To: Design
Subject: Kick-off, robotic lawn mower with camera

We sell garden machines online and need a battery robotic lawn mower for owners of large gardens who won't bury a boundary wire. It comes assembled, by parcel carrier, and the buyer sets it up alone. Damage in transit or a fault that the owner can't put right means a 15 kg return.

Needs:
- Lawns up to 5,000 m², all of it mown at least once every two days, without a boundary wire. The camera must see obstacles at dusk too.
- 3.5 hours of mowing per charge at an average draw of 72 W.
- Cutting width at least 230 mm. Cutting height set from the phone, at least from 25 to 55 mm, with a level cut throughout.
- Slopes up to 45 per cent.
- At most 800 mm long, 600 mm wide and 370 mm high. At most 16 kg, and carried with one hand.
- Outdoors from spring to autumn, in sun and rain; hosed clean, so IPX5.
- IEC 60335-2-107: manual stop, guarded blades, and a response to bumping, lifting and tilting.
- The owner changes blades and batteries with a cross-head screwdriver, without disturbing the electronics.

It must fit our existing dock, which supplies 30 V at up to 4 A. The dock's tongue enters the nose on the centre line. It is 40 mm wide and 15 mm thick, with its top face 171 mm above the ground and two contact pads on that face, 17 mm apart.

Volume is 10,000 a year. We have a toolroom, machining, sheet-metal and moulding shops, and an assembly line with leak testing. Regular suppliers cover castings, forgings, extrusions, springs, rubber, foam, wire forms, plating, circuit boards, motors and battery packs.

# The design

**What 5,000 m² asks for**

Half the lawn a day means 2,500 m², or 1,250 m² on each of two charges. At 0.45 m/s with a tenth lost to overlap, a 230 mm disc mows 0.23 × 0.9 × 0.45 × 12,600 s = 1,170 m² in 3.5 hours, which is short. A 260 mm disc mows 1,330 m², so I take 260.

The energy is 72 W × 3.5 h = 252 Wh. The dock's 30 V suits seven lithium-ion cells in series, which are full at 29.4 V. Two packs of 25.2 V and 5 Ah would give exactly 252 Wh, with nothing for ageing or the trip to the dock, and a hinge pin 1 mm above the front bay leaves no room for larger packs. So both have 5.8 Ah cells of the same size, and together they hold 292 Wh. At 4 A they need 2.9 hours plus the taper.

**Wheels that climb and turn on the spot**

A steered front axle needs a third drive and can't turn in place. Two driven rear wheels and two free casters can. The drive wheels are 256 mm over their lugs, on a 424 mm track.

At the 16 kg limit on a 45 per cent slope, gravity pulls with 157 N × 0.41 = 64 N, and rolling on grass adds about 14 N. Each wheel needs 78 × 0.128 / 2 = 5.0 N·m. A 30 W brushless motor with a 100:1 planetary gear gives 5.5 N·m rated and 11 peak, at 33 rpm.

Shorted windings would only slow a creep downhill, and a stopped mower could roll into someone. Gravity's 64 N puts 4.1 N·m on each wheel, or 0.041 N·m on its motor. So each motor has a spring-applied brake of 0.1 N·m at its rear end, which holds without current and also falls when the stop button is pressed. Its disc needs a spring of 0.1 / (2 × 0.3 × 0.0125) = 13 N, which a coil in a case 38 mm across and 14 mm long can lift. Between motor and rear battery bay 18 mm are free.

The gearbox hangs on a moulded neck with a 6801 bearing and a lip seal. The wheel's middle lies 35.5 mm outside that bearing. With the whole mower on one wheel, the 12 mm shaft sees 157 × 35.5 / 170 = 33 MPa. If the gearbox's own support lies about 10 mm behind, the bearing carries 157 × 46 / 10.5 = 690 N, against a static rating near 1 kN. That holds at rest, but a kerb drop at 1.5 times the weight exceeds it, so a larger bearing or a wider support span must come before release.

**A disc that hits softly**

A rigid steel bar 260 × 40 × 2.5 mm would hold about 36 J at 2,400 rpm. Six swinging blades of 3.1 g hold 1.2 J each and fold back on a stone, so the disc carries six, on shoulder screws. Their tips run at 251 rad/s × 0.13 m = 33 m/s. The motor drives the disc directly, with 0.3 N·m rated, or 75 W.

Beneath the blades a smooth disc idles on its own bearing, so it needn't spin against the ground. Two holes in it reach all the blade screws in turn. The cutting circle ends about 138 mm inside the skirt.

**Raising the disc without tilting it**

One hinge 169 mm ahead of the spindle would tilt the disc by 15 degrees over a 45 mm stroke. Two links, 128 mm long and 35 mm apart in height, form a parallelogram and keep it level.

A 10 × 1.5 mm lead screw sets the height in 30 turns. Its lead angle is 3 degrees, well under the friction angle of acetal on steel, so it holds without a brake. At 25 N it needs about 25 × 4.5 × 0.21 = 24 N·mm, plus the thrust washer's friction, and the motor gives 150. The deck only lies on the nut, so a hump can lift it. A rubber bellows closes the chassis floor round the moving motor cup.

**Feeling a bump through a sealed wall**

Switches in a moving shell would need wires through the seal. Instead the shell floats 8 mm each way on four rubber posts and lifts 8 mm on its studs. Magnets under the hood pass Hall sensors beneath the chassis roof. At 0.45 m/s, 8 mm lasts 18 ms: enough to sense a bump, not to stop the mower. The stop button and the safety key also signal by magnets. An inertial unit senses tilt.

**Keeping the hose out**

The chassis is two halves with 17 screws round the joint. A 4 mm sponge cord lies in a 2.4 mm groove and is squeezed by 40 per cent. Each wheel neck has an O-ring, each hatch a foam gasket, and a membrane vent lets the inside breathe.

**Materials and tools for 10,000 a year**

- The shell, hood, bumper, trims and rear guard are ASA, which stands the sun. The lid is PC and the camera housing PC-ABS; both need UV-stabilised grades, not yet named. A thermoformed lower shell would need its twenty bosses, towers and seats glued on; moulding forms them in 3 mm walls.
- The chassis, handle, hatches and deck guard are glass-filled polypropylene, which takes up little water. Slides form the wheel-drive seats.
- The motor cup, links, necks and blade carrier are PA6-GF30, for stiffness near motors and pins.
- The caster wheels are two moulded halves welded together, so neither half needs an undercut.
- The link bracket and lift guide are folded galvanised sheet. The bracket's and links' pin holes are reamed in jigs, which sets three sides of the parallelogram; the motor cup's mould sets the fourth.
- The caster rods are bent stainless bar, the same part left and right.

**Nose: dock and camera**

The two charging contacts are bronze hairpins, 17 mm apart. They hang to 167 mm above the ground, so the tongue lifts them by 4 mm. Fences stop a badly placed tongue at about 7.5 mm.

The camera stands above, looking straight ahead, with four white LEDs over its lens. It finds obstacles but can't keep a map true on open lawn, so a satellite receiver with a correction link sits high under the plastic console.

**One-handed carrying**

The grip is a channel at the tail, between two legs screwed under the chassis joint with six screws. At 157 N over a 115 mm span it bends with 157 × 115 / 4 = 4,500 N·mm. A section modulus of about 600 mm³ makes that 7.5 MPa.

**Cables, assembly and service**

Power from the nose runs along the right wall, and the camera computer's signals along the left. The blade motor's cables have a free loop for the stroke, and cables to the roof are long enough to unplug when it is raised.

The lower chassis takes its bearings, charging block, wheel drives, parallelogram, lift, bellows and main board. The upper half is built aside, then the two are closed. Handle, packs, deck guard, disc and wheels follow. The finished shell clicks on, and the rear guard goes on last.

**Check against the brief**

- *Area:* to be tested. On paper it mows 1,330 m² a charge, and the 6 per cent above the 1,250 needed must cover turns; trips to the dock draw on the packs' reserve.
- *Run time:* met on paper with new packs, and to be tested. Mowing takes 72 W × 3.5 h = 252 Wh. Driving 200 m from and to the dock takes at most 72 W × 444 s = 9 Wh, and the two wheel brakes, at 1.5 W each once released, take 11 Wh. That makes 272 of the 292 Wh, so packs that have lost more than about 7 per cent fall short. At two charges a day that can come within a season, so this stays open: the hinge must move to admit larger packs.
- *Cutting width and height:* width met, 260 mm. The lift gives 20 to 65 mm, level throughout, but only the deck's weight draws the bellows out, so the low settings are to be tested, as is setting by phone through the radio module.
- *Slope:* torque met, and the brakes hold 10 N·m at each wheel against the 4.1 needed. Grip on wet grass is to be tested, driving and parked. Nose down, with half the weight on the unbraked casters, parking needs a friction of 0.45 / 0.5 = 0.9, more than wet grass gives, so the axle loads must be worked out and weight moved rearward.
- *Size:* met, 711 × 540 × 332 mm, and 727 × 556 mm over the shell's float.
- *Mass and carrying:* 14.7 kg by estimate against 16, to be weighed, with one grip. The handle's legs and screws are to be tested under load.
- *IPX5 and IEC 60335-2-107:* to be tested.
- *No wire, and sight at dusk:* equipment fitted; navigation and obstacle detection at dusk are to be tested.
- *Dock:* position met. Charging to 29.4 V from 30 V leaves 0.6 V for contacts, leads, fuse, pass switch, shunt and diodes, so their drops must be added up and the end of the charge tested, as must contact wear.
- *Blades and batteries:* met, all with cross-head screws. The rear pack takes four. The front pack lies above the deck guard, so three disc screws and four guard screws come out before its four. Two charges a day can make that a job for every second year, so the client must say if it will do.
- *Parcel transport:* to be tested. The shell is held only by four snapped balls, so the carton must support the chassis. Setup by the buyer alone is to be tried.
- *Volume:* moulds and dies suit the repeated pieces; press sizes and hours for 10,000 sets must be worked out with the moulding shop.

design.py (build123d, millimetres) builds the pieces and their assembly, and ends with product, the parts list, where each made piece names the folder of its shop programs. Its other words: bodies: what moves as one, the first standing still; joins: how the copies of a body hold; joints: a tree, each at 0 in the pose drawn; stops: copies that meet at the end of a range; loops: pins that close a linkage; couples: gears, screws, belts and cables; followers: pushed along until they touch; rolls: how it runs on the floor; springs: their two ends; cables: drawn only; order: each copy with the way it comes from, and how far; show: about six seconds of the product at work; along: threaded on before the wire is fixed; slings: cloth or cord fast to two bodies; yearly: how many are made in a year; spec: the ratings, loads, sizes and flows of such a product; drives: what moves each axis; unit: two parts of one bought reducer or screw. Part 1 of 4:

FILE: design.py
import math
from functools import cache

from build123d import *

# x runs to the mower's left, y from the nose rearward, z up from the lawn.

SIDES = (1, -1)
WALL = 3  # shell, hood and chassis
SEAM = 0.6  # gap between two covers
DRAFT, SHUT_DRAFT = 1, 4  # the second where the halves of a mould shut on each other


def polar(radius, degrees, about=(0, 0)):
    return about[0] + radius * math.cos(math.radians(degrees)), about[1] + radius * math.sin(math.radians(degrees))


# ---------------------------------------------------------------- sizes of the floating shell
SKIRT_Z, SKIRT_LEAN = 60, 2.3
SHELL_SEAMS = (15, 28, 52, 68, 86)  # the sections at which its patches meet, clear of the steps
FLANGE_LEAN = 0.3  # of the edge of the inward flange under the hood
# Stations of the lower shell from nose to tail: foot of the skirt (x, y), height of the skirt, then the ledge's inner edge,
# the outer and inner edges of the front step or of the border round the side recess, the top of the wall, and the flange's edge (x, y).
SHELL_STATIONS = [
    ((0, 0), 102, (0, 17, 114), (0, 29, 180), (0, 43, 204), (0, 48, 248), (0, 68)),
    ((80, 3), 102, (80, 21, 114), (79, 33, 178), (80, 47, 201), (78, 52, 244), (77, 73)),
    ((150, 11), 104, (146, 31, 115), (136, 43, 175), (130, 59, 194), (124, 65, 235), (111, 102)),
    ((206, 28), 108, (196, 49, 117), (178, 60, 172), (166, 77, 184), (156, 86, 220), (141, 111)),
    ((241, 60), 112, (226, 77, 120), (207, 85, 169), (190, 101, 176), (180, 110, 208), (162, 122)),
    ((258, 110), 114, (241, 121, 122), (223, 127, 168), (203, 134, 173), (196, 136, 208), (176, 140)),
    ((263, 172), 114, (245, 175, 124), (228, 172, 167), (209, 172, 172), (203, 172, 208), (183, 173)),
    ((264, 206), 114, (246, 210, 125), (229, 198, 167), (211, 196, 172), (203, 196, 214), (183, 197)),
    ((265, 228), 114, (244, 230, 126), (227, 216, 167), (210, 214, 172), (202, 214, 226), (182, 215)),
    ((266, 252), 114, (214, 250, 143), (210, 243, 161), (204, 239, 170), (200, 237, 243), (180, 238)),
    ((267, 276), 114, (213, 274, 143), (211, 271, 150), (204, 269, 153), (199, 264, 255), (179, 265)),
    ((268, 316), 114, (213, 316, 143), (211, 315, 150), (204, 314, 153), (199, 310, 268), (179, 310)),
    ((269, 366), 115, (213, 361, 145), (211, 358, 152), (204, 357, 155), (199, 352, 268), (179, 352)),
    ((269, 399), 133, (212, 392, 165), (210, 386, 170), (203, 384, 172), (199, 382, 268), (179, 382)),
    ((270, 427), 173, (211, 417, 207), (209, 411, 212), (202, 409, 214), (199, 409, 268), (179, 410)),
    ((270, 458), 215, (210, 446, 243), (207, 442, 249), (202, 440, 254), (201, 441, 275), (181, 442)),
    ((270, 484), 235, (225, 475, 257), (220, 473, 263), (215, 472, 269), (210, 471, 277), (190, 471)),
    ((270, 512), 244, (245, 509, 259), (236, 508, 266), (228, 507, 272), (221, 506, 279), (201, 506)),
    ((269, 540), 247, (248, 538, 260), (242, 537, 266), (236, 536, 273), (231, 535, 279), (209, 535)),
    ((265, 585), 248, (248, 585, 259), (242, 585, 266), (236, 585, 273), (230, 585, 279), (208, 583)),
    ((252, 654), 248, (236, 649, 259), (230, 647, 266), (225, 646, 273), (219, 644, 279), (190, 622)),
    ((227, 686), 248, (213, 679, 259), (208, 677, 266), (202, 676, 273), (197, 674, 279), (168, 633)),
    ((178, 706), 248, (167, 696, 259), (162, 694, 266), (156, 692, 273), (151, 690, 279), (136, 643)),
    ((90, 714), 248, (85, 703, 259), (82, 701, 266), (79, 698, 273), (76, 696, 279), (75, 674)),
    ((0, 716), 248, (0, 704, 259), (0, 702, 266), (0, 699, 273), (0, 697, 279), (0, 677)),
]
SHELL_BLENDS = (6, 7, 7, 4, 4.5)
ARCH = [(455, 59.5), (466, 70), (473, 104), (484, 154), (503, 193), (538, 216), (590, 222)]  # wheel arch (y, z)
NOSE_OPENING = [(48, 143, 14), (59, 211, 6), (71, 224, 10), (74, 290, 0)]  # corners (x, z, radius)
NOSE_RETURN_Y, NOSE_CHEEK_Z = (44, 62), 266  # rear edge of the return flange, below and above
APRON = [(78, 63, 245), (122, 75, 237), (153, 95, 222), (174, 118, 210)]  # foot of the hood's inner wall behind each wing
BUMPER_END_Y = (172, 160)  # its rear end, at the foot and at the top
BUMPER_Z, BUMPER_HIGH_Z, BUMPER_STEP = 93, 105, (202, 213)
BUMPER_DEPTH = 19
BUMPER_SCREWS = [(55, 16), (162, 28), (246, 118)]
SHELL_RIB, SHELL_RIB_Z = [(216, 150), (220, 203)], 140  # under the front step, beside each caster
SHELL_BRACKETS, SHELL_BRACKET_W, SHELL_BRACKET_Z = [(93, 17, 35), (207, 55, 78)], 15, 110  # behind the bumper: x, and y from and to
TRIM_BLOCK, TRIM_BLOCK_Z = [(216, 506.6), (231, 506.6, 1), (230.5, 531), (226, 541), (216, 541)], (266, 279.2)  # carries the trim's band on into the arch
# Square seats under the flange, beside the chassis: x, y, underside, and top of the screw well in each
SEATS, SEAT_W, SEAT_WALL, SEAT_WELL = [(118, 86, 220, 248), (190, 652, 266, 279)], 22, 2.2, (13.4, 9)
GATE_NOTCHES, GATE_NOTCH_D = [(90, 88), (175, 250), (175, 425), (118, 647)], 14  # where the gates are cut off the flange's edge

HOOD_PEAK_Y, HOOD_PEAK_Z, HOOD_RUN, HOOD_FALL = 540, 328, 525, 48
HOOD_CAMBER, FUNNEL_DEPTH = 180, 20
# Stations of the hood from nose to tail: lower edge, shoulder, belly of the flank in per cent,
# then (x, y) of the roof's edge and of the upper and lower rims of the control opening.
HOOD_STATIONS = [
    ((0, 12, 275), (0, 17, 279), 0, (0, 25), (0, 243), (0, 278)),
    ((45, 14, 274), (45, 19, 278), 0, (44, 27), (22, 245), (15, 280)),
    ((82, 20, 271), (80, 24, 274), 0, (76, 31), (42, 251), (28, 284)),
    ((128, 35, 245), (124, 38, 251), 5, (104, 56), (60, 259), (40, 290)),
    ((168, 55, 215), (164, 58, 222), 8, (122, 85), (76, 269), (50, 297)),
    ((200, 88, 181), (197, 91, 191), 11, (139, 130), (89, 283), (58, 307)),
    ((212, 130, 174), (209, 135, 206), 12, (152, 175), (98, 300), (64, 320)),
    ((218, 172, 172), (214, 180, 224), 12, (161, 220), (104, 322), (68, 338)),
    ((221, 215, 172), (216, 225, 243), 10, (168, 265), (108, 348), (71, 360)),
    ((227, 300, 180), (220, 305, 274), 7, (176, 330), (111, 390), (73, 395)),
    ((230, 400, 240), (226, 400, 289), 4, (180, 405), (112, 440), (74, 440)),
    ((231, 505, 280), (228, 503, 294), 3, (180, 500), (110, 510), (73, 505)),
    ((229, 585, 280), (226, 583, 294), 3, (173, 575), (106, 565), (71, 555)),
    ((218, 643, 280), (215, 641, 294), 3, (161, 621), (100, 602), (68, 585)),
    ((196, 673, 280), (194, 670, 294), 3, (142, 641), (84, 620), (58, 598)),
    ((150, 688, 280), (149, 685, 294), 3, (105, 649), (58, 627), (40, 602)),
    ((75, 694, 280), (75, 691, 294), 3, (52, 653), (28, 630), (20, 604)),
    ((0, 695, 280), (0, 692, 294), 3, (0, 654), (0, 631), (0, 605)),
]
HOOD_BLENDS = (9, None, 2.5, None, 2.5)
# Rows of the side trim from its foot to its tip: the edge along the hood, and the edge on the shell.
TRIM_ROWS = [
    ((221, 210, 172), (206, 243, 172)),
    ((219, 238, 212), (204, 265, 205)),
    ((219, 268, 246), (203, 289, 229)),
    ((221, 297, 262), (202, 308, 236)),
    ((224, 350, 272), (202, 352, 242)),
    ((228, 430, 277), (202, 430, 248)),
    ((231, 506, 279), (204, 506, 252)),
]
TRIM_WALL, TRIM_BAND = 2.5, 5
TRIM_TABS, TAB_W, TAB_T, TAB_BARB = [(312, 249), (356, 256), (400, 257)], 14, 1.6, 0.4  # (y, z) of each tab
TRIM_PEGS = [(334, 253), (378, 256.5)]  # keep the barbs engaged
HOOD_TOWERS, TOWER_H = [(190, 158, 208), (188, 335, 268), (188, 396, 268)], 16
HOOD_SCREWS = [(x, y, z + TOWER_H) for x, y, z in HOOD_TOWERS] + [(217, 560, 279), (60, 686, 279)]
HOOD_SCREWS += [(x, y, top) for x, y, _, top in SEATS]

GUARD_Z, GUARD_GROOVE, GUARD_STEP_Z = (72, 221.6), (124, 160), 106
GUARD_PLAN = [(0, 711), (84, 709, 300), (163, 702, 42), (173, 634)]
GUARD_RIM = [(90, 692, 300), (151, 686, 32), (171, 624)]  # inner edge of its floor
# Inner edge of its top flange: a tab, then a slit round the hooked plate at the corner
GUARD_FLANGE = [(16, 688), (18, 664, 2), (34, 664, 2), (36, 688), (144, 688, 14), (147, 666, 3), (160, 659, 1.5), (158, 655, 1.5), (143, 663, 4), (140, 683, 7),
                (124, 683, 7), (124, 666, 1), (133, 665, 2), (137, 624)]
GUARD_SCREWS = [(26, 685, 221.1), (156, 645, 221.5)]
GUARD_RIBS, GUARD_STOP = (0, 54, 109), (54, 677.5)  # one pair of ribs meets the handle just past the shell's travel

# ---------------------------------------------------------------- sizes of the running gear
AXLE_Y, AXLE_Z, TRACK = 544, 128, 424
TYRE_W, TYRE_BORE_R, TYRE_R, LUG_GROUPS = 44, 108, 115.5, 7
RIM_R, COVER_RIBS, SPOKE_TILT = 105, 72, 3
HUB_AF, HUB_Z = 26, (-20, 4)  # hexagon between shaft and wheel
SHAFT_D, SHAFT_FLAT, SHAFT_PLAY = 12, 5, 0.06  # the gearmotor's D-shaft
NECK_X, NECK_SIZE, NECK_SCREW = 172, (68, 64), (24.5, 22.5)
GEAR_D, GEAR_L, MOTOR_L, GEAR_PCD, GEAR_RATIO = 42, 55, 55, 35, 100
BRAKE_D, BRAKE_L = 38, 14  # behind each wheel motor, short of the rear battery's bay
CASTER_D, CASTER_W, CASTER_GROOVES = 100, 52, 16
SWIVEL, TRAIL = (157, 157), 22
ROD_D, ROD_BEND_R, ROD_REACH, ROD_KNEE_Z, ROD_END = 10, 15, 42, 108, 23
SWIVEL_BEARING_Z, CASTER_BEARING_X = 128, 14
ROD_CLIP, ROD_GROOVE_W = (9, 18.5, 1.1), 1.15  # DIN 6799: groove, outside and thickness
CRUSH = 0.12  # how far the ribs of a moulded seat stand into its bearing
WHEEL_PLAY, WHEEL_WASHER = 0.2, (22, 6.6, 2)  # the washer seats on the shaft's end

# ---------------------------------------------------------------- sizes of the chassis
JOINT_Z, FLOOR_Z, POD_Z = 195, 135, 78
TUB_PLAN = [(104, 78, 30), (108, 420, 50), (163, 462, 25), (163, 618, 45)]
POD_PLAN = [(55, 477, 200), (158, 508, 10), (158, 611, 40)]
JOINT_W, JOINT_T, CORD_D, CORD_GROOVE = 9, 4.4, 4, 2.4  # flange, its soft sponge seal and the depth of the seal's groove
JOINT_SCREWS = [(42, 70), (92, 70), (118, 124), (120, 213), (121, 300), (122, 395), (174, 476), (162, 610), (0, 632)]
# Plan of a caster's outrigger: its plate, and each rib from the tub's wall to the swivel's tower with the radii of its bends
OUTRIGGER_PLATE = [(100, 103), (120, 103, 20), (149, 121, 20), (168, 160), (155, 222, 20), (137, 256, 40), (112, 290), (100, 290)]
OUTRIGGER_RIBS = [[(98, 106), (119, 106, 20), (146, 123, 20), (157, 147)], [(98, 140), (136, 140, 10), (150, 150)], [(98, 160), (147, 156)],
                  [(98, 196), (118, 196, 12), (150, 163)], [(98, 241), (134, 237, 16), (151, 222, 16), (162, 165)]]
OUTRIGGER_Z, OUTRIGGER_DRAIN, NECK_COLLAR = 137, (129, 226), (33, 31, 163)
GRIP_Y, GRIP_Z = (650, 668), (76, 98)
HANDLE_TOP_Z, HANDLE_FLANGE_T, HANDLE_FRONT_Y = JOINT_Z - JOINT_T, 4, 623
# Levels of the handle's left leg: height, inner and outer face, rear face
HANDLE_LEVELS = [(GRIP_Z[1], 57.5, 110.5, GRIP_Y[1]), (122, 58.7, 109.5, 655.5), (HANDLE_TOP_Z, 62, 106.5, 652.5)]
HANDLE_WAIST = (71, 86)  # how far out its rear wall reaches, at the grip and at the knee
HANDLE_SCREWS = [(82, 640), (72, 628), (97, 628)]  # the front two stand behind the pod
HANDLE_PAD, HANDLE_GUSSETS, HANDLE_GUSSET_Z = (61, 107, 650), (64, 104), 228  # the chassis backs each flange
NOSE_STEP = (36, 120, 184)  # half width, rear wall and ceiling of the recess for the contacts
BAY_Y, BAY_FLOOR, HATCH_TURNS = (204, 547), (FLOOR_Z, POD_Z), (180, 0)
PACK = (79, 91, 45)  # seven 21700 cells, four and three, in holders and a case
PACK_KEY = (20, 4, 5.5, 18)  # x, width, depth and height of the groove that lets a pack into its bay one way only
HATCH_CORNER = [(57.5, 44.5, 5), (50.5, 45.5, 4), (46, 53, 12), (35, 59.5, 10)]
HATCH_TAB, HATCH_FINGER, HATCH_SLOT = (35, 64.5), 6, (-53, -19.5, 2.5, 7)  # half width and reach of its tab, the room behind it, and the drain slot
HATCH_SCREW, HATCH_RECESS, HATCH_SINK, HATCH_PANEL = (52, 39), 4.4, 2.4, (26, -2, 30)
M4_INSERT_D, M5_INSERT_D = 5.6, 6.4  # holes of heat-set inserts, which are 0.7 larger over their knurl
GASKET_W, GASKET_T, PAD, PAD_HOLE, PAD_GAP = 4, 2, (44, 44, 4), 30, 2.7  # soft closed-cell foam of 20 kPa, squeezed by a third
HATCH_T = HATCH_RECESS - GASKET_T * 2 / 3
PACK_SOCKET = (18, 10, 8)
BLOCK_PLAN, BLOCK_H, BLOCK_WALL = [(65, 88, 4), (65, 124, 3), (49, 124, 1), (49, 131, 2)], 14, 2.5
HOLDER_Y, HOLDER_MOUTH, HOLDER_BAR_Y, HOLDER_RIBS = 66, (23, 178), 74, (-8, 0, 8)  # of the contacts: its front, the half width and top of its mouth
HOLDER_FENCE, HOLDER_SLOTS = [(17.5, 74), (17.5, 99, 3), (24, 104, 4), (24, 118)], [(72, 76), (90, 96)]
BLOCK_SCREW, BLOCK_PAD, CONTACT_X, CONTACT_Y = (26, 83), (11, 2.5), 8.5, 111
# Each contact is a spring-hard hairpin. Its shoulder rests on the holder's roof behind the bar, and is drawn 0.2 into it for its preload;
# from there it trails as a ramp, which the dock's tongue can lift as far as the fences
CONTACT_LEGS, CONTACT_T, CONTACT_R = [(30, 2), (6, -150), (17, -60), (3, 0)], 0.35, 2.5
CONTACT_W, CONTACT_FOOT, CONTACT_HOLE, CONTACT_SLIT = 14, 8, (3.2, 4), 1
ROOF_Z, NOSE_DECK_Z, NOSE_DECK_Y = 266, 203, 104
CONSOLE, CONSOLE_Z, SHELF_Y, SHELF_Z = (55, 288, 596), 296, 326, 284
POSTS, POST_SCREW_Y, BALL_Z, STUD_Z = [(74, 205), (128, 565)], 22, 286, 293
BALL_D, BALL_L, STUD_D, STUD_THREAD, SHELL_LIFT = 13, 12, 6, 9.5, 8  # each stud slides that far up through its ball
BALL_SHOULDER, BALL_ROOM = 1, 0.2  # a ball ends in a square shoulder that far above its middle, and the post's lip snaps over it
POST_SOCKET = (12, 4.9, 5.5)  # outer and inner radius of that lip, and its top above the ball's middle
BALL_FLAT, VESTIGE = 5.8, 0.6  # room for what is left of a gate, on a ball and beside a pane
POST_COLLAR, POST_WASHER = (6.4, 2.6), (11, 3.7, 0.8)  # the washers seat on collars, not on the rubber
MAGNETS, MAGNET_Z, SENSOR_PITCH, SENSOR_OFFSET = [(38, 195), (90, 570)], 271, 20, 5
# Inboard of the magnets: a bump strengthens the signals at the struck end, which stays down while the far end rises, and a lift only weakens them
SENSORS = [(x - SENSOR_OFFSET, y + s * SENSOR_OFFSET) for (x, y), s in zip(MAGNETS, (1, -1))]
SHELL_FLOAT = 8  # travel of the shell on its rubber posts
HUNG = 6  # length of the bosses under the roof
VISION, ANTENNA, MODEM = (0, 140, 72, 40), (0, 366, 60, 60), (105, 495, 44, 34)  # centres and screw pitches
RAIN_PINS = [(63, 530), (63, 539)]  # in the gap beside the lid
VENT, VENT_D = (-100, 500), 8  # lets the sealed chassis breathe
NUT_H, LUG_T, LUG_L, LUG_BARREL = 2.4, 0.8, 11, 3.6  # M3 terminals
CABLE_CLIPS, CLIP_REACH, CLIP_BORE = [(-78, 250, 150), (-78, 370, 150), (-48, 424, 194)], 10.5, 8
MAIN_BOARD, MAIN_BOARD_Z = (230, 150, 520), 172  # width, length and centre
MAIN_BOARD_SCREWS = [(106, 453), (30, 516), (30, 582)]
BOARD_RESTS = [((113, 568), (113, 620)), ((113, 498), (113, 520)), ((44, 446.5), (60, 446.5))]  # ribs under its edges, near the sockets
BOARD_T = 1.6
# Sockets on the main board
PLUGS = {"front pack": (-88, 456), "rear pack": (-68, 456), "charger": (-108, 514), "blade": (-42, 452), "blade halls": (-22, 452), "lift": (108, 490),
         "left wheel": (108, 538), "left halls": (108, 558), "right wheel": (-108, 538), "right halls": (-108, 558), "vision": (66, 452), "satellites": (24, 452),
         "modem": (68, 508), "keypad": (0, 508), "rain": (46, 587), "height": (-22, 508),
         "shell 1": (46, 452), "shell 2": (2, 452), "shell 3": (70, 587), "shell 4": (-70, 587)}
SOCKET_Z, SENSOR_PLUG_X, KEYPAD_PLUG, LAMP_PLUG = MAIN_BOARD_Z + 8, 7, (0, 545), (10, 41)

# ---------------------------------------------------------------- sizes of the cutting deck, set to its highest cut
DISC_Y, CUT_Z, CUT_LOW_Z, CUT_D = 338, 65, 20, 260
BLADES, BLADE_PIVOT_R, BLADE_W, BLADE_T, BLADE_HEEL, BLADE_HOLE = 6, 95, 18, 0.6, 8, 6.2
BLADE_SCREW_L, BLADE_SHOULDER, BLADE_SCREW_HEAD = 7, (6, 1.3), (10, 4)  # M4; diameters and heights above the seat
CROSS = [p for a in range(0, 360, 90) for p in (polar(2.4, a - 14), polar(2.4, a + 14), polar(0.82, a + 45))]
SKID_D, CAP_D, CAP_SCREW_R, CAP_T, CAP_EDGE = 212, 45, 13, 4, 1
CAP_SPIGOT, CAP_LAND, CAP_COUNTERBORE = (35, 6.8), (38.8, 2.4), (4.5, 8.2, 3)  # seat of a 6807 bearing
SKID_BEARING_Z, CARRIER_Z, HUB_D, HUB_T, HUB_NECK = 58, 79, 44, 12, (16, 10)
HUB_TOP_Z, HUB_CLIP = CARRIER_Z + HUB_T + HUB_NECK[1], (7, 14, 0.9)  # the hub stops on a DIN 6799 clip
SKID_RIBS, SKID_RIB = 12, [(25, 64.5), (34, 68.5), (50, 68.5), (57, 62.4), (86, 61)]  # (radius, top), under the swing of the blades
SKID_SCREW_R, SKID_WASHER = 26.8, (9, 3.2, 0.8)  # three washers lock the skid's bearing in its seat
DECK_PLAN = [(54, 130), (60, 203, 50), (135, 268, 110), (173, 352, 170), (151, 492)]
DECK_Z, DECK_NOSE_Y, DECK_TAIL_Y, DECK_FINS = (60, 93), 168, 458, (13, 39)
DECK_SCREWS, DECK_WELL = [(76, 264), (73, 440)], (14, 1)
CUP_R, CUP_Z, CUP_FLOOR_Z, CUP_SCREW_R, CUP_NOTCH = 35, (101, 258), 114, 29, 140
SPINDLE_MOTOR, SPINDLE_PCD, SPINDLE_D = (57, 66), 38, 8
WELL_R, BELLOWS_R, BELLOWS_COLLAR, BELLOWS_SCREW_R = 43, (39, 53), 5.6, 60
LIP_R, LIP_COLLAR, LIP_GAP = 23.5, 6.2, 1.2  # the bellows' lower lip is buttoned over four collars
HINGE_Y, HINGE_Z, LINK_RISE, LINK_L, ARM_X, PIN_D = 169, 194, 35, 128, 50.5, 6  # parallelogram behind the charging block
STROKE = CUT_Z - CUT_LOW_Z
LINK_ANGLE = math.degrees(math.asin(STROKE / 2 / LINK_L))
KNUCKLE_Y, KNUCKLE_Z = polar(LINK_L, LINK_ANGLE, (HINGE_Y, HINGE_Z))
PINS = [(y, z + rise) for y, z in ((HINGE_Y, HINGE_Z), (KNUCKLE_Y, KNUCKLE_Z)) for rise in (0, LINK_RISE)]
PIN_SHANK = PIN_D - 0.06  # runs in the reamed holes of links and bracket
CHEEK_X, SHEET_T, BRACKET_Z, KNUCKLE_SEAT_D = 53.3, 2, 152, PIN_SHANK - 0.05
LINK_HUB = (10, CHEEK_X + 0.8)  # diameter and reach of the hubs that centre a link between the bracket's cheeks
BRACKET_Y, BRACKET_TOP_Z, BRACKET_WEB_Z, CHEEK_END_Y, CHEEK_TAIL_Z = 150, 238, 180, 179, 166
BRACKET_FOOT, BRACKET_SCREWS, BRACKET_PEG = (73, 160, 230), [(65, 168), (65, 222)], (65, 195)  # each foot's reach, front and rear
BRACKET_WAY = (22, 212)
LEAD_Y, LEAD_D, LEAD_PITCH, NUT_Z, LIFT_BASE_Z = 403, 10, 1.5, 232, 164
LEAD_COLLAR, LEAD_L, LEAD_RELIEF, LEAD_BORE, LEAD_SET_Z = (16, 10), 80, (7.6, 3), (6, 8.7), 4.5
FORK_X, TRUNNION_D, THRUST_WASHER = 19, 8, (16, 6.2, 1)
HEIGHT_MAGNET, HEIGHT_SENSOR, HEIGHT_SENSOR_Z = (-22, 414), (-22, 417), 275  # they mark the highest cut, from which the lift counts
GUIDE_Y, GUIDE_W, GUIDE_TOP_Z, LIFT_BASE = 385, 26, 246, (40, 394, 436)
GUIDE_SLOT = (8.3, NUT_Z - STROKE - 7, NUT_Z + 7)
PIN_GRIP, PIN_HEAD, PIN_GROOVE, PIN_TIP = 2 * CHEEK_X + 6.4, (9, 2), (5, 0.75), 3
LIFT_BASE_SCREWS, LIFT_MOTOR_SCREWS = [(33, 401), (33, 429)], [(11, 414), (11, 428)]

# ---------------------------------------------------------------- sizes of the controls and the camera
LID_PLAN, LID_Z, LID_WALL = [(28, 296, 40), (57, 335, 70), (59, 440, 600), (55, 538.6, 2)], 299, 2.5
LID_PIVOT, LID_OPEN, LID_EAR_X = (310, 294), 70, 20
PIN_SEAT_D, MAGNET_SEAT_D, SWITCH_H = 2.97, 8.15, 5  # for 3 mm pins, 8 x 3 magnets and 6 x 6 key switches
STOP_Y, STOP_W, STOP_Z = (540, 588), 55, (301.5, 332)
# The button's arms reach forward under the lid, so that a blow anywhere on it, plumb or slanting, turns it down
STOP_PIVOT, STOP_SWING, STOP_ARM_X, STOP_ARM_TOP_Z, STOP_REST_Y, STOP_LUG_X = (498, 313), 3.5, 47, 317, 476, 43
STOP_SPRING, STOP_MAGNET, STOP_PUSHER_Y = (0, 571), (24, 575), 554
# The lid's latch is a piece of its own: the button turns it, but the closing lid turns it without moving the button
LATCH_PIVOT, LATCH_W, LATCH_SWING, LATCH_LUG_X, LATCH_TAIL_Z = (538, 303), 12, 14, 8.4, (312, 315)
KEEPER_Z, LATCH_WINDOW_Z, LATCH_TIP_Y, LATCH_ROOM = (311, 316), 321, 536.3, 11.4
LATCH_SPRING, LATCH_SPRING_D, LATCH_SPRING_WIRE, LATCH_SPRING_FREE, LATCH_SPRING_L = (0, 551), 6.5, 0.5, 22, LATCH_TAIL_Z[0] - CONSOLE_Z
STOP_SPRING_D, STOP_SPRING_WIRE, STOP_SPRING_FREE, STOP_SPRING_L = 10, 0.9, 40, STOP_Z[1] - LID_WALL - CONSOLE_Z
LID_SPRING_WIRE, LID_SPRING_R, LID_SPRING_L = 1.4, 2.8, 25.2
LID_SPRING_TIPS = [(11.9, 13, SHELF_Z - LID_PIVOT[1] + 0.65), (-11.9, 18, 13.5)]  # from its axis
KEYS, KEY_D, SAFETY_KEY = [(9, 484), (30, 500)], 12, (26, 424)
LIGHTS, LIGHT_D = [(0, 503), (10, 503)], 3
PANEL, PANEL_Z, PANEL_SCREWS = (88, 435, 586), 285.8, [(36, 462), (36, 526), (0, 462), (0, 526)]  # keypad board
KEYMAT_SQUEEZE, KEY_TRAVEL = 0.7, 0.5  # of its rim, and of a key before it meets its switch
# Levels of the camera housing: height, half width and y of its face, half width of its body and where that begins.
CAMERA_LEVELS = [(204, 25, 28, 29, 32), (232, 27.5, 26, 31.5, 30.5), (242, 29, 25.3, 44.5, 38), (255, 30, 24.4, 45.5, 37.5)]
CAMERA_BACK_Y, CAMERA_WALL, CAMERA_SCREWS, CAMERA_FEET, CAMERA_WAY = 100, 2.5, [(39.5, 45), (39.5, 94)], (17, 90), (0, 90)
CAMERA_WINDOW, LAMP_WINDOW = (22, 210, 231), (22, 237, 247)  # half width, from and to
CAMERA_FLOOR_Z, CAMERA_TOP_Z = CAMERA_LEVELS[0][0] + CAMERA_WALL, CAMERA_LEVELS[-1][0]
LAMPS, LAMP_PITCH, CAMERA_BOSS = 4, 10, (23.5, 234)
LAMP_Y, LAMP_H, IMAGER_Y, IMAGER_H = 41, 46.5, 54, 28  # the two boards' places and heights
CAMERA_GASKET_T, CAMERA_GAP, CAMERA_WAY_D = 1.5, 1, 8  # closed-cell foam, free and squeezed
CAMERA_COLLAR, CAMERA_REST = 5, (20, 72)  # hard stops beside the gaskets
CAP_GASKET_OPENING, FOOT_GASKET = [(27, 27.7, 3), (32, 35, 3), (32, 96.6, 4)], (24, 7.5)


# ---------------------------------------------------------------- ways of forming
def mirrored(point):
    return Vector(-point.X, point.Y, point.Z)


def eased(rows, pitch, round_ends=True):
    """Rows of points about a pitch apart, on smooth lines that pass through the given rows without overshoot."""
    ends = [[mirrored(p) for p in rows[k]] if round_ends else [2 * a - b for a, b in zip(rows[e], rows[k])] for e, k in ((0, 1), (-1, -2))]
    flat = [[v for p in row for v in p] for row in (ends[0], *rows, ends[1])]
    spans = [math.dist(a, b) ** 0.8 for a, b in zip(flat, flat[1:])]
    rates = [[(v - u) / h for u, v in zip(a, b)] for a, b, h in zip(flat, flat[1:], spans)]
    slopes = [[math.copysign(min(abs(p * k + q * h) / (h + k), 2.5 * abs(p), 2.5 * abs(q)), p) if p * q > 0 else 0 for p, q in zip(a, b)]
              for a, b, h, k in zip(rates, rates[1:], spans, spans[1:])]
    out = []
    for a, b, p, q, h, near, far in zip(flat[1:], flat[2:], slopes, slopes[1:], spans[1:], rows, rows[1:]):
        steps = max(3, round(max((v - u).length for u, v in zip(near, far)) / pitch))
        for t in (i / steps for i in range(steps)):
            r = [(1 + 2 * t) * (1 - t) ** 2 * u + t * (1 - t) ** 2 * h * m + t * t * (3 - 2 * t) * v + t * t * (t - 1) * h * n for u, v, m, n in zip(a, b, p, q)]
            out.append([Vector(*r[k:k + 3]) for k in range(0, len(r), 3)])
    return [*out, rows[-1]]


def blended(corners, blends):
    """A section's points with a blend's start and end beside each corner; None crowns both legs fully."""
    reach, points = (0, *blends, 0), [corners[0]]
    for k in range(1, len(corners) - 1):
        legs = []
        for other in (k - 1, k + 1):
            leg = corners[other] - corners[k]
            own, far = (r and r / (1 + (r / (0.45 * leg.length)) ** 4) ** 0.25 for r in (reach[k], reach[other]))
            legs.append(corners[k] + leg.normalized() * (own or 0.9 * (leg.length - far)))
        points += [legs[0], corners[k], legs[1]]
    return [*points, corners[-1]]


def sunk(sections, depth, round_ends=True):
    """The same sections, that far under the surface which they span."""
    before, after = ([mirrored(p) for p in sections[k]] if round_ends else sections[e] for e, k in ((0, 1), (-1, -2)))
    out = []
    for back, row, ahead in zip([before, *sections], sections, [*sections[1:], after]):
        inward = {k: (row[k - k % 3 + 1] - row[k - k % 3]).cross(ahead[k] - back[k]).normalized() for k in range(len(row)) if k % 3 < 2}
        for k in range(2, len(row), 3):
            inward[k] = (inward[k - 1] + inward[k + 1]) / (1 + inward[k - 1].dot(inward[k + 1]))
        out.append([p + inward[k] * depth for k, p in enumerate(row)])
    return out


def contour(row):
    """Straight legs and the blends between them."""
    return [Edge.make_bezier(*row[k:k + 2 + k % 3]) for k in range(len(row) - 1) if k % 3 < 2]


def lofted_wall(sections, outer, inner, ends=(Plane.YZ, Plane.YZ), bevel=0.0, seams=()):
    """A wall between two depths under a lofted surface, from one end plane to the other; its last edge is cut back underneath by bevel.
    Its patches meet at the sections named in seams, or at even steps."""
    rows = [[a, [*b[:-1], b[-1] + (b[-2] - b[-1]).normalized() * bevel]] for a, b in zip(*(sunk(sections, depth, ends[0] == ends[1]) for depth in (outer, inner)))]
    for k, plane in zip((0, -1), ends):
        rows[k] = [[p.project_to_plane(plane) for p in row] for row in rows[k]]
    rings = [Wire([*contour(a), Edge.make_bezier(a[-1], b[-1]), *contour(b[::-1]), Edge.make_bezier(b[0], a[0])]) for a, b in rows]
    count = math.ceil(len(rings) / 21)
    joints = [0, *(seams or (round(k * (len(rings) - 1) / count) for k in range(1, count))), len(rings) - 1]
    faces = [face for a, b in zip(joints, joints[1:]) for face in Shell.make_loft(rings[a:b + 1]).faces()]
    return Solid(Shell([*faces, Face(rings[0]), Face(rings[-1])])).fix()


def both_sides(half):
    """A whole piece from its left half."""
    faces = [f for f in half.faces() if max(abs(v.X) for v in f.vertices()) > 1e-3]
    return Solid(Shell([*faces, *(f.mirror(Plane.YZ) for f in faces)])).fix()


def trimmed(shape, skin, toward=(0, 0, -1)):
    """A rib or boss that ends inside a wall: of what the wall's middle skin cuts apart, the part that lies furthest that way."""
    return max(shape.cut(skin).solids(), key=lambda s: sum(v.center().dot(Vector(toward)) for v in s.vertices()) / len(s.vertices()))


def rounded(corners):
    """A face from corners (u, v) or (u, v, radius)."""
    with BuildSketch(mode=Mode.PRIVATE) as sketch:
        with BuildLine():
            FilletPolyline(*[c[:2] for c in corners], radius=[c[2] if len(c) > 2 else 0 for c in corners], close=True)
        make_face()
    face = sketch.sketch.face()
    return face if face.normal_at().Z > 0 else -face


def symmetric(half):
    """The corners of a whole outline from those of its left half."""
    return [*half, *[(-c[0], *c[1:]) for c in half[::-1] if c[0]]]


def across(face, x0, x1):
    """A side profile (y, z) drawn out from x0 to x1."""
    return Solid.extrude(Plane.YZ.offset(x0) * face, (x1 - x0, 0, 0))


def along(face, y0, y1):
    """A front profile (x, z) drawn out from y0 to y1."""
    return Solid.extrude(Plane.XZ.offset(-y0) * face, (0, y1 - y0, 0))


def block(x0, x1, y0, y1, z0, z1):
    return Solid.make_box(abs(x1 - x0), abs(y1 - y0), abs(z1 - z0), Plane((min(x0, x1), min(y0, y1), min(z0, z1))))


def peg(d, at, z0, z1, draft=0.0):
    """An upright round of diameter d at z0 that narrows toward z1 by its draft."""
    plane, d1 = Plane((*at[:2], z0), z_dir=(0, 0, z1 - z0)), d - 2 * abs(z1 - z0) * math.tan(math.radians(draft))
    return Solid.make_cone(d / 2, d1 / 2, abs(z1 - z0), plane) if draft else Solid.make_cylinder(d / 2, abs(z1 - z0), plane)


def pilot(d, at, z0, z1):
    """The cored hole for a thread-forming screw that enters at z0."""
    return peg(d + 0.1, at, z0, z1, 0.5)


def crush_ribs(d, z0, z1, at=(0, 0)):
    """Six beads with a lead-in at z0 that grip a bearing of diameter d in a moulded seat."""
    lead = z0 + math.copysign(1.2, z1 - z0)
    return [turned([(0, z0), (0.8, lead), (0.8, z1), (0, z1)], Plane((*p, 0))) for p in spaced(6, d / 2 - CRUSH + 0.8, 15, at)]


def boss_under(skin, d, bore, at, z):
    """A boss that hangs from a curved wall down to z, and the hole that cores it out."""
    top = min(hit.Z for rim in spaced(4, bore / 2, 0, at) for hit, _ in skin.find_intersection_points(Axis((*rim, z), (0, 0, 1))) if hit.Z > z)
    return trimmed(peg(d, at, z, top + 25, -0.6), skin), pilot(bore, at, z, min(z + 10 * bore, top - 1))


def rod(d, start, end):
    way = Vector(end) - Vector(start)
    return Solid.make_cylinder(d / 2, way.length, Plane(start, z_dir=way))


def pairs(points):
    """Each place on the left, and its twin on the right."""
    return [(s * p[0], *p[1:]) for p in points for s in SIDES if p[0] or s > 0]


def shifted(before, here, after, by):
    """The corner of a line that runs that far to the left of the one through these three."""
    a, b = (Vector(0, 0, 1).cross(Vector(q[0] - p[0], q[1] - p[1])).normalized() for p, q in ((before, here), (here, after)))
    place, radius = Vector(*here[:2]) + (a + b) * by / (1 + a.dot(b)), here[2] if len(here) > 2 else 0
    return place.X, place.Y, radius and max(radius - math.copysign(1, a.cross(b).Z) * by, 0.5)


def inset(corners, by):
    """The corners of an outline that lies that far inside an anticlockwise one."""
    return [shifted(*three, by) for three in zip([corners[-1], *corners], corners, [*corners[1:], corners[0]])]


def stacked(levels, plane=Plane.XY):
    """A solid that runs straight from outline to outline; each level is (height, corners)."""
    return Solid.make_loft([plane.offset(z) * rounded(corners).outer_wire() for z, corners in levels], ruled=True)


def drafted(corners, z0, z1, draft=DRAFT, plane=Plane.XY):
    """A prism with that outline at z0, which narrows toward z1 by its draft."""
    return stacked([(z0, corners), (z1, inset(corners, abs(z1 - z0) * math.tan(math.radians(draft))))], plane)


def oblong(u0, u1, v0, v1, radius=0):
    (u0, u1), (v0, v1) = sorted((u0, u1)), sorted((v0, v1))
    return [(u0, v0, radius), (u1, v0, radius), (u1, v1, radius), (u0, v1, radius)]


def rib(start, end, z0, z1, thick=2.2, draft=0.6, plane=Plane.XY):
    """A rib from start to end in plan, that thick at its root z0."""
    a, b = Vector(*start), Vector(*end)
    side = Vector(0, 0, 1).cross(b - a).normalized() * thick / 2
    return drafted([(p.X, p.Y) for p in (a - side, b - side, b + side, a + side)], z0, z1, draft, plane)


def bent_rib(line, z0, z1, thick=2.2, draft=0.6):
    """A rib along corners (u, v) or (u, v, radius) in plan, that thick at its root z0."""
    first, last = ((2 * a[0] - b[0], 2 * a[1] - b[1]) for a, b in (line[:2], line[:-3:-1]))
    left, right = ([shifted(*three, s * thick / 2) for three in zip([first, *line], line, [*line[1:], last])] for s in SIDES)
    return drafted([*right, *left[::-1]], z0, z1, draft)


def turned(profile, plane=Plane.XY):
    """A body of revolution from corners (radius, height) about the plane's normal."""
    return plane * Solid.revolve(Plane.XZ * rounded(profile), 360, Axis.Z)


def tube(d, bore, z0, z1, at=(0, 0)):
    return turned([(bore / 2, z0), (d / 2, z0), (d / 2, z1), (bore / 2, z1)], Plane((*at, 0)))


def quad(u, v, about=(0, 0)):
    """The four corners of a hole pattern."""
    return [(about[0] + a * u, about[1] + b * v) for a in SIDES for b in SIDES]


def spaced(count, radius, start=0, about=(0, 0)):
    return [polar(radius, start + k * 360 / count, about) for k in range(count)]


def lean(height, draft=DRAFT):
    return abs(height) * math.tan(math.radians(draft))


# ---------------------------------------------------------------- floating shell
def roof(x, y):
    """The point of the hood's roof over (x, y): an arc along the mower, cambered more toward the nose."""
    run = (HOOD_PEAK_Y - y) / HOOD_RUN
    return Vector(x, y, HOOD_PEAK_Z - HOOD_FALL * run ** 2 - 4.5 * (x / HOOD_CAMBER) ** 2 * (1 + 4.5 * run ** 4))


@cache
def shell_sections():
    rows = eased([[Vector(*foot, SKIRT_Z), Vector(*foot, high), *map(Vector, rest), Vector(*edge, rest[-1][2])] for foot, high, *rest, edge in SHELL_STATIONS], 12)
    before, after = [mirrored(p) for p in rows[1]], [mirrored(p) for p in rows[-2]]
    out = []
    for back, (foot, crease, *rest), ahead in zip([before, *rows], rows, [*rows[1:], after]):
        inward = Vector(0, 0, 1).cross(ahead[0] - back[0]).normalized()
        crease += inward * (crease.Z - SKIRT_Z) * math.tan(math.radians(SKIRT_LEAN))
        out.append(blended([foot, crease, *rest], SHELL_BLENDS))
    return out


@cache
def shell_wall(outer, inner):
    return lofted_wall(shell_sections(), outer, inner, bevel=FLANGE_LEAN * (inner == WALL), seams=SHELL_SEAMS)


@cache
def hood_sections():
    rows = eased([[Vector(edge), Vector(shoulder), Vector(0, 0, belly), *map(Vector, rest)] for edge, shoulder, belly, *rest in HOOD_STATIONS], 14)
    out = []
    for edge, shoulder, belly, *plan in rows:
        eave, rim, throat = (roof(p.X, p.Y) for p in plan)
        flank = eave - shoulder
        bulge = flank.cross(Vector(0, 0, 1)).cross(flank).normalized() * flank.length * belly.Z / 100
        middle = (eave + rim) / 2
        out.append(blended([edge, shoulder, shoulder + flank / 2 + bulge, eave, 2 * roof(middle.X, middle.Y) - middle, rim, throat - (0, 0, FUNNEL_DEPTH)], HOOD_BLENDS))
    return out


@cache
def hood_wall(outer, inner):
    return lofted_wall(hood_sections(), outer, inner)


def bumper_zone(margin):
    """The part of the left skirt that the bumper takes, larger by margin."""
    (foot_y, top_y), foot_z = BUMPER_END_Y, SKIRT_Z
    (low, high), top = BUMPER_STEP, BUMPER_HIGH_Z + margin
    side = [(-20, 40), (foot_y + 1 + margin, 40), (foot_y + margin, foot_z + 12, 40), (top_y + margin, top, 9 + margin), (-20, top)]
    step = [(-20, BUMPER_Z + margin), (low - margin / 2, BUMPER_Z + margin, 6 - margin), (high - margin / 2, top, 6 + margin), (high + 8, top),
            (high + 8, 130), (-20, 130)]
    return across(rounded(side), -10, 280).cut(along(rounded(step), -30, 200)).solid()


def skirt_body(depth, lean):
    """All that lies more than depth inside the left skirt's foot around the nose, leaning inward as it rises."""
    feet = [row[0] for row in shell_sections() if row[0].Y < 215][::2]
    inward = [Vector(0, 0, 1).cross(b - a).normalized() for a, b in zip([mirrored(feet[1]), *feet], [*feet[1:], feet[-1]])]
    rings = []
    for z in (SKIRT_Z - 2, 125):
        line = [p + n * (depth + (z - SKIRT_Z) * math.tan(math.radians(lean))) + Vector(0, 0, z - p.Z) for p, n in zip(feet, inward)]
        front = Edge.make_spline(line, [Vector(1, 0, 0), (line[-1] - line[-2]).normalized()])
        rings.append(Wire([front, *Wire.make_polygon([line[-1], Vector(0, line[-1].Y, z), line[0]], close=False).edges()]))
    return Solid.make_loft(rings, ruled=True)


def bumper_top(x):
    return BUMPER_HIGH_Z if abs(x) > BUMPER_STEP[1] else BUMPER_Z


def trim_wall(outer, inner):
    sections = []
    for edge, foot in eased([[Vector(edge), Vector(foot)] for edge, foot in TRIM_ROWS], 14, round_ends=False):
        down = Vector(0, foot.Y - edge.Y, foot.Z - edge.Z).normalized()
        knee = edge + down * TRIM_BAND + Vector(0.6, 0, 0)
        sections.append(blended([foot, knee, edge + down * SEAM - Vector(0.6, 0, 0)], (2.2,)))
    return lofted_wall(sections, outer, inner, (Plane.XY.offset(TRIM_ROWS[0][0][2]), Plane.XZ.offset(-TRIM_ROWS[-1][0][1])))


def trim_slots():
    """A slot for each tab, with room for its barb to duck through, and a hole for each peg."""
    slots = [drafted(oblong(y - TAB_W / 2 - 0.5, y + TAB_W / 2 + 0.5, z - TAB_T - 1.3, z + 0.4), 208, 194, 1, Plane.YZ) for y, z in TRIM_TABS]
    return slots + [Plane.YZ * peg(3.5, p, 208, 194, 1) for p in TRIM_PEGS]

@cache
def shell_half():
    """The left half of the lower shell as it is moulded."""
    skin, opening = shell_wall(1, 2), symmetric(NOSE_OPENING)
    with BuildPart() as half:
        add(shell_wall(0, WALL))
        # Return flange and cheek beside the nose opening
        low, high = NOSE_RETURN_Y
        frame = along(rounded(inset(opening, -WALL)), 5, 70).intersect(across(rounded([(0, 130), (low - 2, 130), (high, 243), (0, 243)]), 0, 99)).solid()
        add(trimmed(frame, skin, (0, 1, -0.2)))
        add(drafted(oblong(68, 77, 54.5, high - 0.5, 1.5), 242.5, NOSE_CHEEK_Z, 2))
        add(along(rounded(opening), 0, 85), mode=Mode.SUBTRACT)
        # Wheel arch and the bumper's seat
        with BuildSketch(Plane.YZ):
            with BuildLine():
                arch = Spline(*ARCH[1:], tangents=((0.25, 1), (1, 0)))
                corner = Bezier(ARCH[1], (ARCH[1][0] - 2.5, SKIRT_Z + 1), ARCH[0])
                Polyline(arch @ 1, (730, ARCH[-1][1]), (730, 40), (ARCH[0][0] - 30, 40), corner @ 1)
            make_face()
        extrude(amount=300, both=True, mode=Mode.SUBTRACT)
        add(bumper_zone(SEAM), mode=Mode.SUBTRACT)
        # Bosses for the bumper and the rear guard, towers for the hood
        bosses, holes = zip(*[boss_under(skin, 7.4, 3.3, p, bumper_top(p[0])) for p in BUMPER_SCREWS],
                            *[boss_under(skin, 7.4, 3.3, p[:2], p[2]) for p in GUARD_SCREWS])
        half_w = SHELL_BRACKET_W / 2
        brackets = [drafted(oblong(x - half_w, x + half_w, y0, y1), SHELL_BRACKET_Z, 190, -0.5).cut(drafted(oblong(x - half_w + 1.6, x + half_w - 1.6, y0 - 5, y1 - 1.6),
                    SHELL_BRACKET_Z, 190, 0.5)).solid() for x, y0, y1 in SHELL_BRACKETS]
        add([*bosses, *(peg(14.6, p, p[2] - 1.5, p[2] + TOWER_H, 1) for p in HOOD_TOWERS), trimmed(rib(*SHELL_RIB, 180, SHELL_RIB_Z, 2.6), skin),
             *(trimmed(bracket, skin) for bracket in brackets)])
        add([peg(9.6, p, p[2] - WALL - 3, p[2] + TOWER_H - WALL, 1) for p in HOOD_TOWERS], mode=Mode.SUBTRACT)
        add([*holes, *(peg(4.4, p, 290, p[2] + 35.5, 1) for p in GUARD_SCREWS)], mode=Mode.SUBTRACT)
        # The hollow block behind the trim's tip
        (foot, top), (_, front), (outside, _, _) = TRIM_BLOCK_Z, *TRIM_BLOCK[:2]
        add(trimmed(drafted(TRIM_BLOCK, top, foot, -3), skin, (1, 0, 1)))
        add(drafted(oblong(outside - 12, outside - WALL, front + WALL, front + 19, 1), top - 2.7, foot - 6, -3), mode=Mode.SUBTRACT)
        # Square seats, each with the well of a hood screw
        squares = [(oblong(x - SEAT_W / 2, x + SEAT_W / 2, y - SEAT_W / 2, y + SEAT_W / 2, 1.5), z) for x, y, z, _ in SEATS]
        add([trimmed(drafted(square, z, z + 35, -DRAFT), skin) for square, z in squares])
        add([drafted(inset(square, SEAT_WALL), z + 2.5, z + 35, -DRAFT) for square, z in squares], mode=Mode.SUBTRACT)
        add([peg(SEAT_WELL[0], p, p[2] + 1, z, DRAFT) for p in SEATS for z in (p[2] - 2.5, p[3])])
        add([peg(SEAT_WELL[1], p, p[3] - WALL, p[2] - 3, -0.5) for p in SEATS], mode=Mode.SUBTRACT)
        # Holes for the hood's screws, slots for the trim's tabs
        holes = [peg(4.6, p, p[2] - 5, p[2] + 2) for p in HOOD_SCREWS] + trim_slots()
        add(holes, mode=Mode.SUBTRACT)
    return half.part


@cache
def make_lower_shell():
    with BuildPart() as half:
        add(shell_half())
        add([peg(GATE_NOTCH_D, p, 225, 290) for p in GATE_NOTCHES], mode=Mode.SUBTRACT)
    return both_sides(half.part)


@cache
def make_hood():
    notch = [(p.Y, p.Z) for p, _ in eased([[Vector(edge), Vector(foot)] for edge, foot in TRIM_ROWS], 14, round_ends=False)]
    skin = hood_wall(1, 2)
    with BuildPart() as half:
        add(hood_wall(0, WALL))
        # Notch for the side trim
        with BuildSketch(Plane.YZ):
            with BuildLine():
                edge = Spline((notch[0][0] - 2, notch[0][1] - 3), *notch[1:])
                Polyline(edge @ 1, (notch[-1][0] + 6, notch[-1][1]), (notch[-1][0] + 6, 160), (notch[0][0] - 2, 160), edge @ 0)
            make_face()
        extrude(amount=300, both=True, mode=Mode.SUBTRACT)
        # Bosses for the lower shell's screws, the ball studs' inserts and the sensor magnets, each cored up to the wall
        sizes = [(7.4, 3.3, p[:2], p[2]) for p in HOOD_SCREWS] + [(13, 5.6, p, STUD_Z) for p in POSTS] + [(11.4, 7, p, MAGNET_Z) for p in MAGNETS]
        bosses, holes = zip(*(boss_under(skin, *size) for size in sizes))
        apron = [Wire.make_polygon([(x + s * t * 0.6, y - s * t * 0.8, h) for s, t, h in ((1, 1, z), (1, 2.2, 320), (-1, 2.2, 320), (-1, 1, z))]) for x, y, z in APRON]
        add([*bosses, trimmed(Solid.make_loft(apron, ruled=True), skin)])
        add(holes, mode=Mode.SUBTRACT)
        add([peg(MAGNET_SEAT_D, p, MAGNET_Z, MAGNET_Z + 3) for p in MAGNETS] + [peg(M5_INSERT_D, p, STUD_Z, STUD_Z + STUD_THREAD) for p in POSTS], mode=Mode.SUBTRACT)
    return both_sides(half.part)


@cache
def make_bumper():
    feet = [row[0] for row in shell_sections()]
    ribs = [(feet[k], Vector(0, 0, 1).cross(feet[k + 1] - feet[k - 1]).normalized()) for k in (2, 8, 11, 17, 20, 23, 26)]
    with BuildPart(mode=Mode.PRIVATE) as channel:
        add(skirt_body(WALL, SKIRT_LEAN))
        add(skirt_body(BUMPER_DEPTH - 2.5, -1), mode=Mode.SUBTRACT)
        add([peg(10.8, p, 50, 124, 0.6) for p in BUMPER_SCREWS])
        add(bumper_zone(-WALL), mode=Mode.INTERSECT)
        add([rib((p.X, p.Y), ((p + n * 22).X, (p + n * 22).Y), 110, SKIRT_Z + 3) for p, n in ribs], mode=Mode.SUBTRACT)
    with BuildPart() as half:
        add(skirt_body(0, SKIRT_LEAN))
        add(skirt_body(BUMPER_DEPTH, -1), mode=Mode.SUBTRACT)
        add([peg(15.4, p, 59, 124, 0.6) for p in BUMPER_SCREWS])
        add(bumper_zone(0), mode=Mode.INTERSECT)
        split(bisect_by=Plane.XY.offset(SKIRT_Z))
        add(channel.part, mode=Mode.SUBTRACT)
        add([peg(4.6, p, 70, 110) for p in BUMPER_SCREWS], mode=Mode.SUBTRACT)
    return both_sides(half.part)


@cache
def make_left_trim():
    strip = max(trim_wall(0, TRIM_WALL).cut(shell_wall(-0.3, WALL)).solids(), key=lambda s: s.bounding_box(optimal=False).max.X)
    skin = trim_wall(0.8, 1.6)
    with BuildPart() as trim:
        add(strip)
        # Tabs with a barb that catches behind the shell's wall
        for y, z in TRIM_TABS:
            catch = min(p.X for p, _ in shell_wall(0, WALL).find_intersection_points(Axis((150, y, z + 0.4), (1, 0, 0)))) - 0.1
            tab = drafted(oblong(y - TAB_W / 2 - 0.3, y + TAB_W / 2 + 0.3, z - TAB_T - 0.3, z + 0.3), 226, catch - 4, 0.5, Plane.YZ)
            add([trimmed(tab, skin, (-1, 0, 0)), along(rounded([(catch - 3.5, z - 0.5), (catch, z - 0.5), (catch, z + 0.4 + TAB_BARB),
                                                                (catch - 0.6, z + 0.4 + TAB_BARB)]), y - 5, y + 5)])
        add([trimmed(Plane.YZ * peg(3.4, p, 226, 194, 0.5), skin, (-1, 0, 0)) for p in TRIM_PEGS])
    return trim.part


@cache
def make_right_trim():
    return make_left_trim().mirror(Plane.YZ)


def guard_body(depth):
    """The rear guard as a solid, that far under its outside: a band above, a groove, and a band below that draws in toward its foot."""
    (z0, z1), (g0, g1), front, taper = GUARD_Z, GUARD_GROOVE, GUARD_PLAN[-1][1], lean(80, 0.6)
    plan = inset(symmetric([(GUARD_PLAN[-1][0] + 8, front - 54), *GUARD_PLAN[-2:0:-1]]), depth)
    levels = [(z0 + depth, 9), (z0 + 6 + depth / 2, 4), (GUARD_STEP_Z, 0), (g0 - 8, 0), (g0 + 2, 6), (g1 - 2, 6), (g1 + 3, 1), (z1 - depth, 1)]
    side = [(front - depth, z0 + depth + 0.05), (front + 80, z0 + depth + 0.05 + taper), (front + 80, z1 - depth - 0.05 - taper), (front - depth, z1 - depth - 0.05)]
    return stacked([(z, [(x, y - back * (y > front), r) for x, y, r in plan]) for z, back in levels]).intersect(across(rounded(side), -200, 200)).solid()


def guard_cut_outs():
    """What is open in the top flange: all ahead of its shaped edge, and the screws' holes."""
    top = GUARD_Z[1]
    return [drafted(symmetric(GUARD_FLANGE[::-1]), top - 5, top + 4, -DRAFT), *(peg(4.6, p, top - 5, top + 4, -DRAFT) for p in pairs(GUARD_SCREWS))]


@cache
def guard_box():
    """The guard with its roof still whole: the floor is a narrow rim, and upright ribs stiffen the back."""
    (z0, z1), within, (stop_x, stop_y) = GUARD_Z, guard_body(WALL / 2), GUARD_STOP
    with BuildPart(mode=Mode.PRIVATE) as box:
        add(guard_body(0))
        add(guard_body(WALL), mode=Mode.SUBTRACT)
        add(drafted(symmetric(GUARD_RIM[::-1]), z0 + 4.5, z0 - 1, 0), mode=Mode.SUBTRACT)
        for x, in pairs([(x,) for x in GUARD_RIBS]):
            edge = GUARD_RIM[0][1] + 2 - abs(x) / 27
            nose = [(stop_y, z0 + 12), (stop_y, GRIP_Z[1]), (edge, GRIP_Z[1] + 24)] if abs(x) == stop_x else [(edge, z0 + 12)]
            side = rounded([(715, z0), (edge + 2, z0), (edge + 2, z0 + WALL + 2), *nose, (edge, z1), (715, z1)])
            add(across(side, x - 3, x + 3).intersect(rib((x, 50), (x, 230), -716, 1 - stop_y, 2.6, 0.6, Plane.XZ)).solid().intersect(within).solid())
    return box.part


@cache
def make_rear_guard():
    with BuildPart() as guard:
        add(guard_box())
        add(guard_cut_outs(), mode=Mode.SUBTRACT)
    return guard.part


# ---------------------------------------------------------------- chassis
def tub_plan(depth):
    return inset(symmetric(TUB_PLAN), depth)


def joint_flange(z0, z1):
    """The flange on which the two halves meet, with a lug for each screw and a pad over each of the handle's flanges."""
    (inner, outer, rear), lugs = HANDLE_PAD, [peg(14, p, z0, z1, 2) for p in pairs(JOINT_SCREWS)]
    pads = [drafted(oblong(s * inner, s * outer, TUB_PLAN[-1][1], rear, 4), z0, z1, 2) for s in SIDES]
    return drafted(tub_plan(-JOINT_W), z0, z1, 2).fuse(*lugs, *pads)


def hatch_outline(depth, beyond=0):
    """A hatch in plan, with its tab toward +y and longer by beyond."""
    half, reach = HATCH_TAB
    tab = [*HATCH_CORNER[:-1], (half, HATCH_CORNER[-1][1]), (half, reach + beyond, 1)]
    return inset(symmetric([*((u, -v, r) for u, v, r in HATCH_CORNER[::-1]), *tab]), depth)


def hatch_places():
    return [Pos(0, y, z) * Rot(0, 0, turn) for y, z, turn in zip(BAY_Y, BAY_FLOOR, HATCH_TURNS)]


def bay_outline(depth, y=0):
    return inset(oblong(-PACK[0] / 2 - 1.5, PACK[0] / 2 + 1.5, y - PACK[1] / 2 - 1.5, y + PACK[1] / 2 + 1.5, 4), depth)


def bay_ceiling(floor):
    return floor + HATCH_RECESS + PACK[2] + PAD_GAP


def tub_body(depth):
    """The lower chassis as a solid, that far under its outside: a shallow tub with the deep pod at its rear."""
    top, (half, back, ceiling) = JOINT_Z + depth / WALL, NOSE_STEP
    with BuildPart(mode=Mode.PRIVATE) as pod:
        rim = inset(symmetric(POD_PLAN), depth)
        add(stacked([(FLOOR_Z + 12, [(x, y - 14 * (y < AXLE_Y), r) for x, y, r in rim]), (POD_Z + depth, inset(rim, 1.5))]))
        fillet(pod.edges().group_by(Axis.Z)[0], 8 - depth)
    with BuildPart(mode=Mode.PRIVATE) as body:
        add(drafted(tub_plan(depth - lean(top - JOINT_Z, 1.5)), top, FLOOR_Z + depth, 1.5))
        fillet(body.edges().group_by(Axis.Z)[0], 5 - depth)
        add(pod.part)
        add(drafted(inset(oblong(-half, half, 40, back, 4), -depth), FLOOR_Z - 2, ceiling + depth), mode=Mode.SUBTRACT)
        for y, z, at in zip(BAY_Y, BAY_FLOOR, hatch_places()):
            add(at * drafted(hatch_outline(-0.6 - depth, HATCH_FINGER), -1, HATCH_RECESS + depth, 2), mode=Mode.SUBTRACT)
            add(drafted(bay_outline(-depth, y), z + 1, bay_ceiling(z) + depth), mode=Mode.SUBTRACT)
    return body.part


def outrigger():
    """The ribbed arm that carries the left caster's bearings."""
    with BuildPart(mode=Mode.PRIVATE) as arm:
        add([drafted(OUTRIGGER_PLATE, JOINT_Z, JOINT_Z - JOINT_T + 1, 2), peg(11, OUTRIGGER_DRAIN, JOINT_Z - 1, JOINT_Z - 9, DRAFT)])
        add(peg(7, OUTRIGGER_DRAIN, JOINT_Z, JOINT_Z - 9, DRAFT), mode=Mode.SUBTRACT)
        add([bent_rib(line, JOINT_Z - 1, OUTRIGGER_Z, 3.3) for line in OUTRIGGER_RIBS])
        add(peg(28.4, SWIVEL, JOINT_Z, SWIVEL_BEARING_Z, 0.6))
    return arm.part.solid()


def axle_plane(side, x):
    return Plane((side * x, AXLE_Y, AXLE_Z), x_dir=(0, 1, 0), z_dir=(side, 0, 0))


def drive_seat():
    """The square collar, the tube and four bosses on the pod's left wall that take the wheel drive, and what is cored out of them."""
    face, (u, v, end) = axle_plane(1, NECK_X), NECK_COLLAR
    square = oblong(-u, u, -v, v, 8)
    collar = drafted(square, end - NECK_X, -20, -DRAFT).cut(drafted(inset(square, 2.4), end - NECK_X, -20, DRAFT)).solid()
    solid = [collar, peg(54, (0, 0), 0, -16.5, -1), *(peg(8, p, 0, -16.5, -1) for p in quad(*NECK_SCREW)), *(rib((0, 0), p, -16.5, -1, 2.6) for p in quad(*NECK_SCREW))]
    cored = [turned([(0, 0), (25.2, 0), (25.1, -2.7), (23.8, -2.7), (23.55, -20), (0, -20)]), *(pilot(2.8, p, 0, -14.5) for p in quad(*NECK_SCREW))]
    return [face * s for s in solid], [face * s for s in cored]


def terminal_seats():
    """Where the sealing nuts of the two contacts and the two rain pins lie, each looking into the chassis."""
    contacts = [Pos(*p, NOSE_STEP[2] + WALL) for p in pairs([(CONTACT_X, CONTACT_Y)])]
    return contacts + [Pos(*p, ROOF_Z - WALL) * Rot(0, 0, 90) * Rot(180, 0, 0) for p in RAIN_PINS]


def nut_pocket():
    """A low wall that keeps an M3 nut from turning."""
    return peg(10, (0, 0), -0.5, 1.8, 2).cut(drafted(hexagon(5.7, 0), -1, 2, -1)).solid()


def bellows_screws(about=(0, 0)):
    return spaced(8, BELLOWS_SCREW_R, 22.5, about)
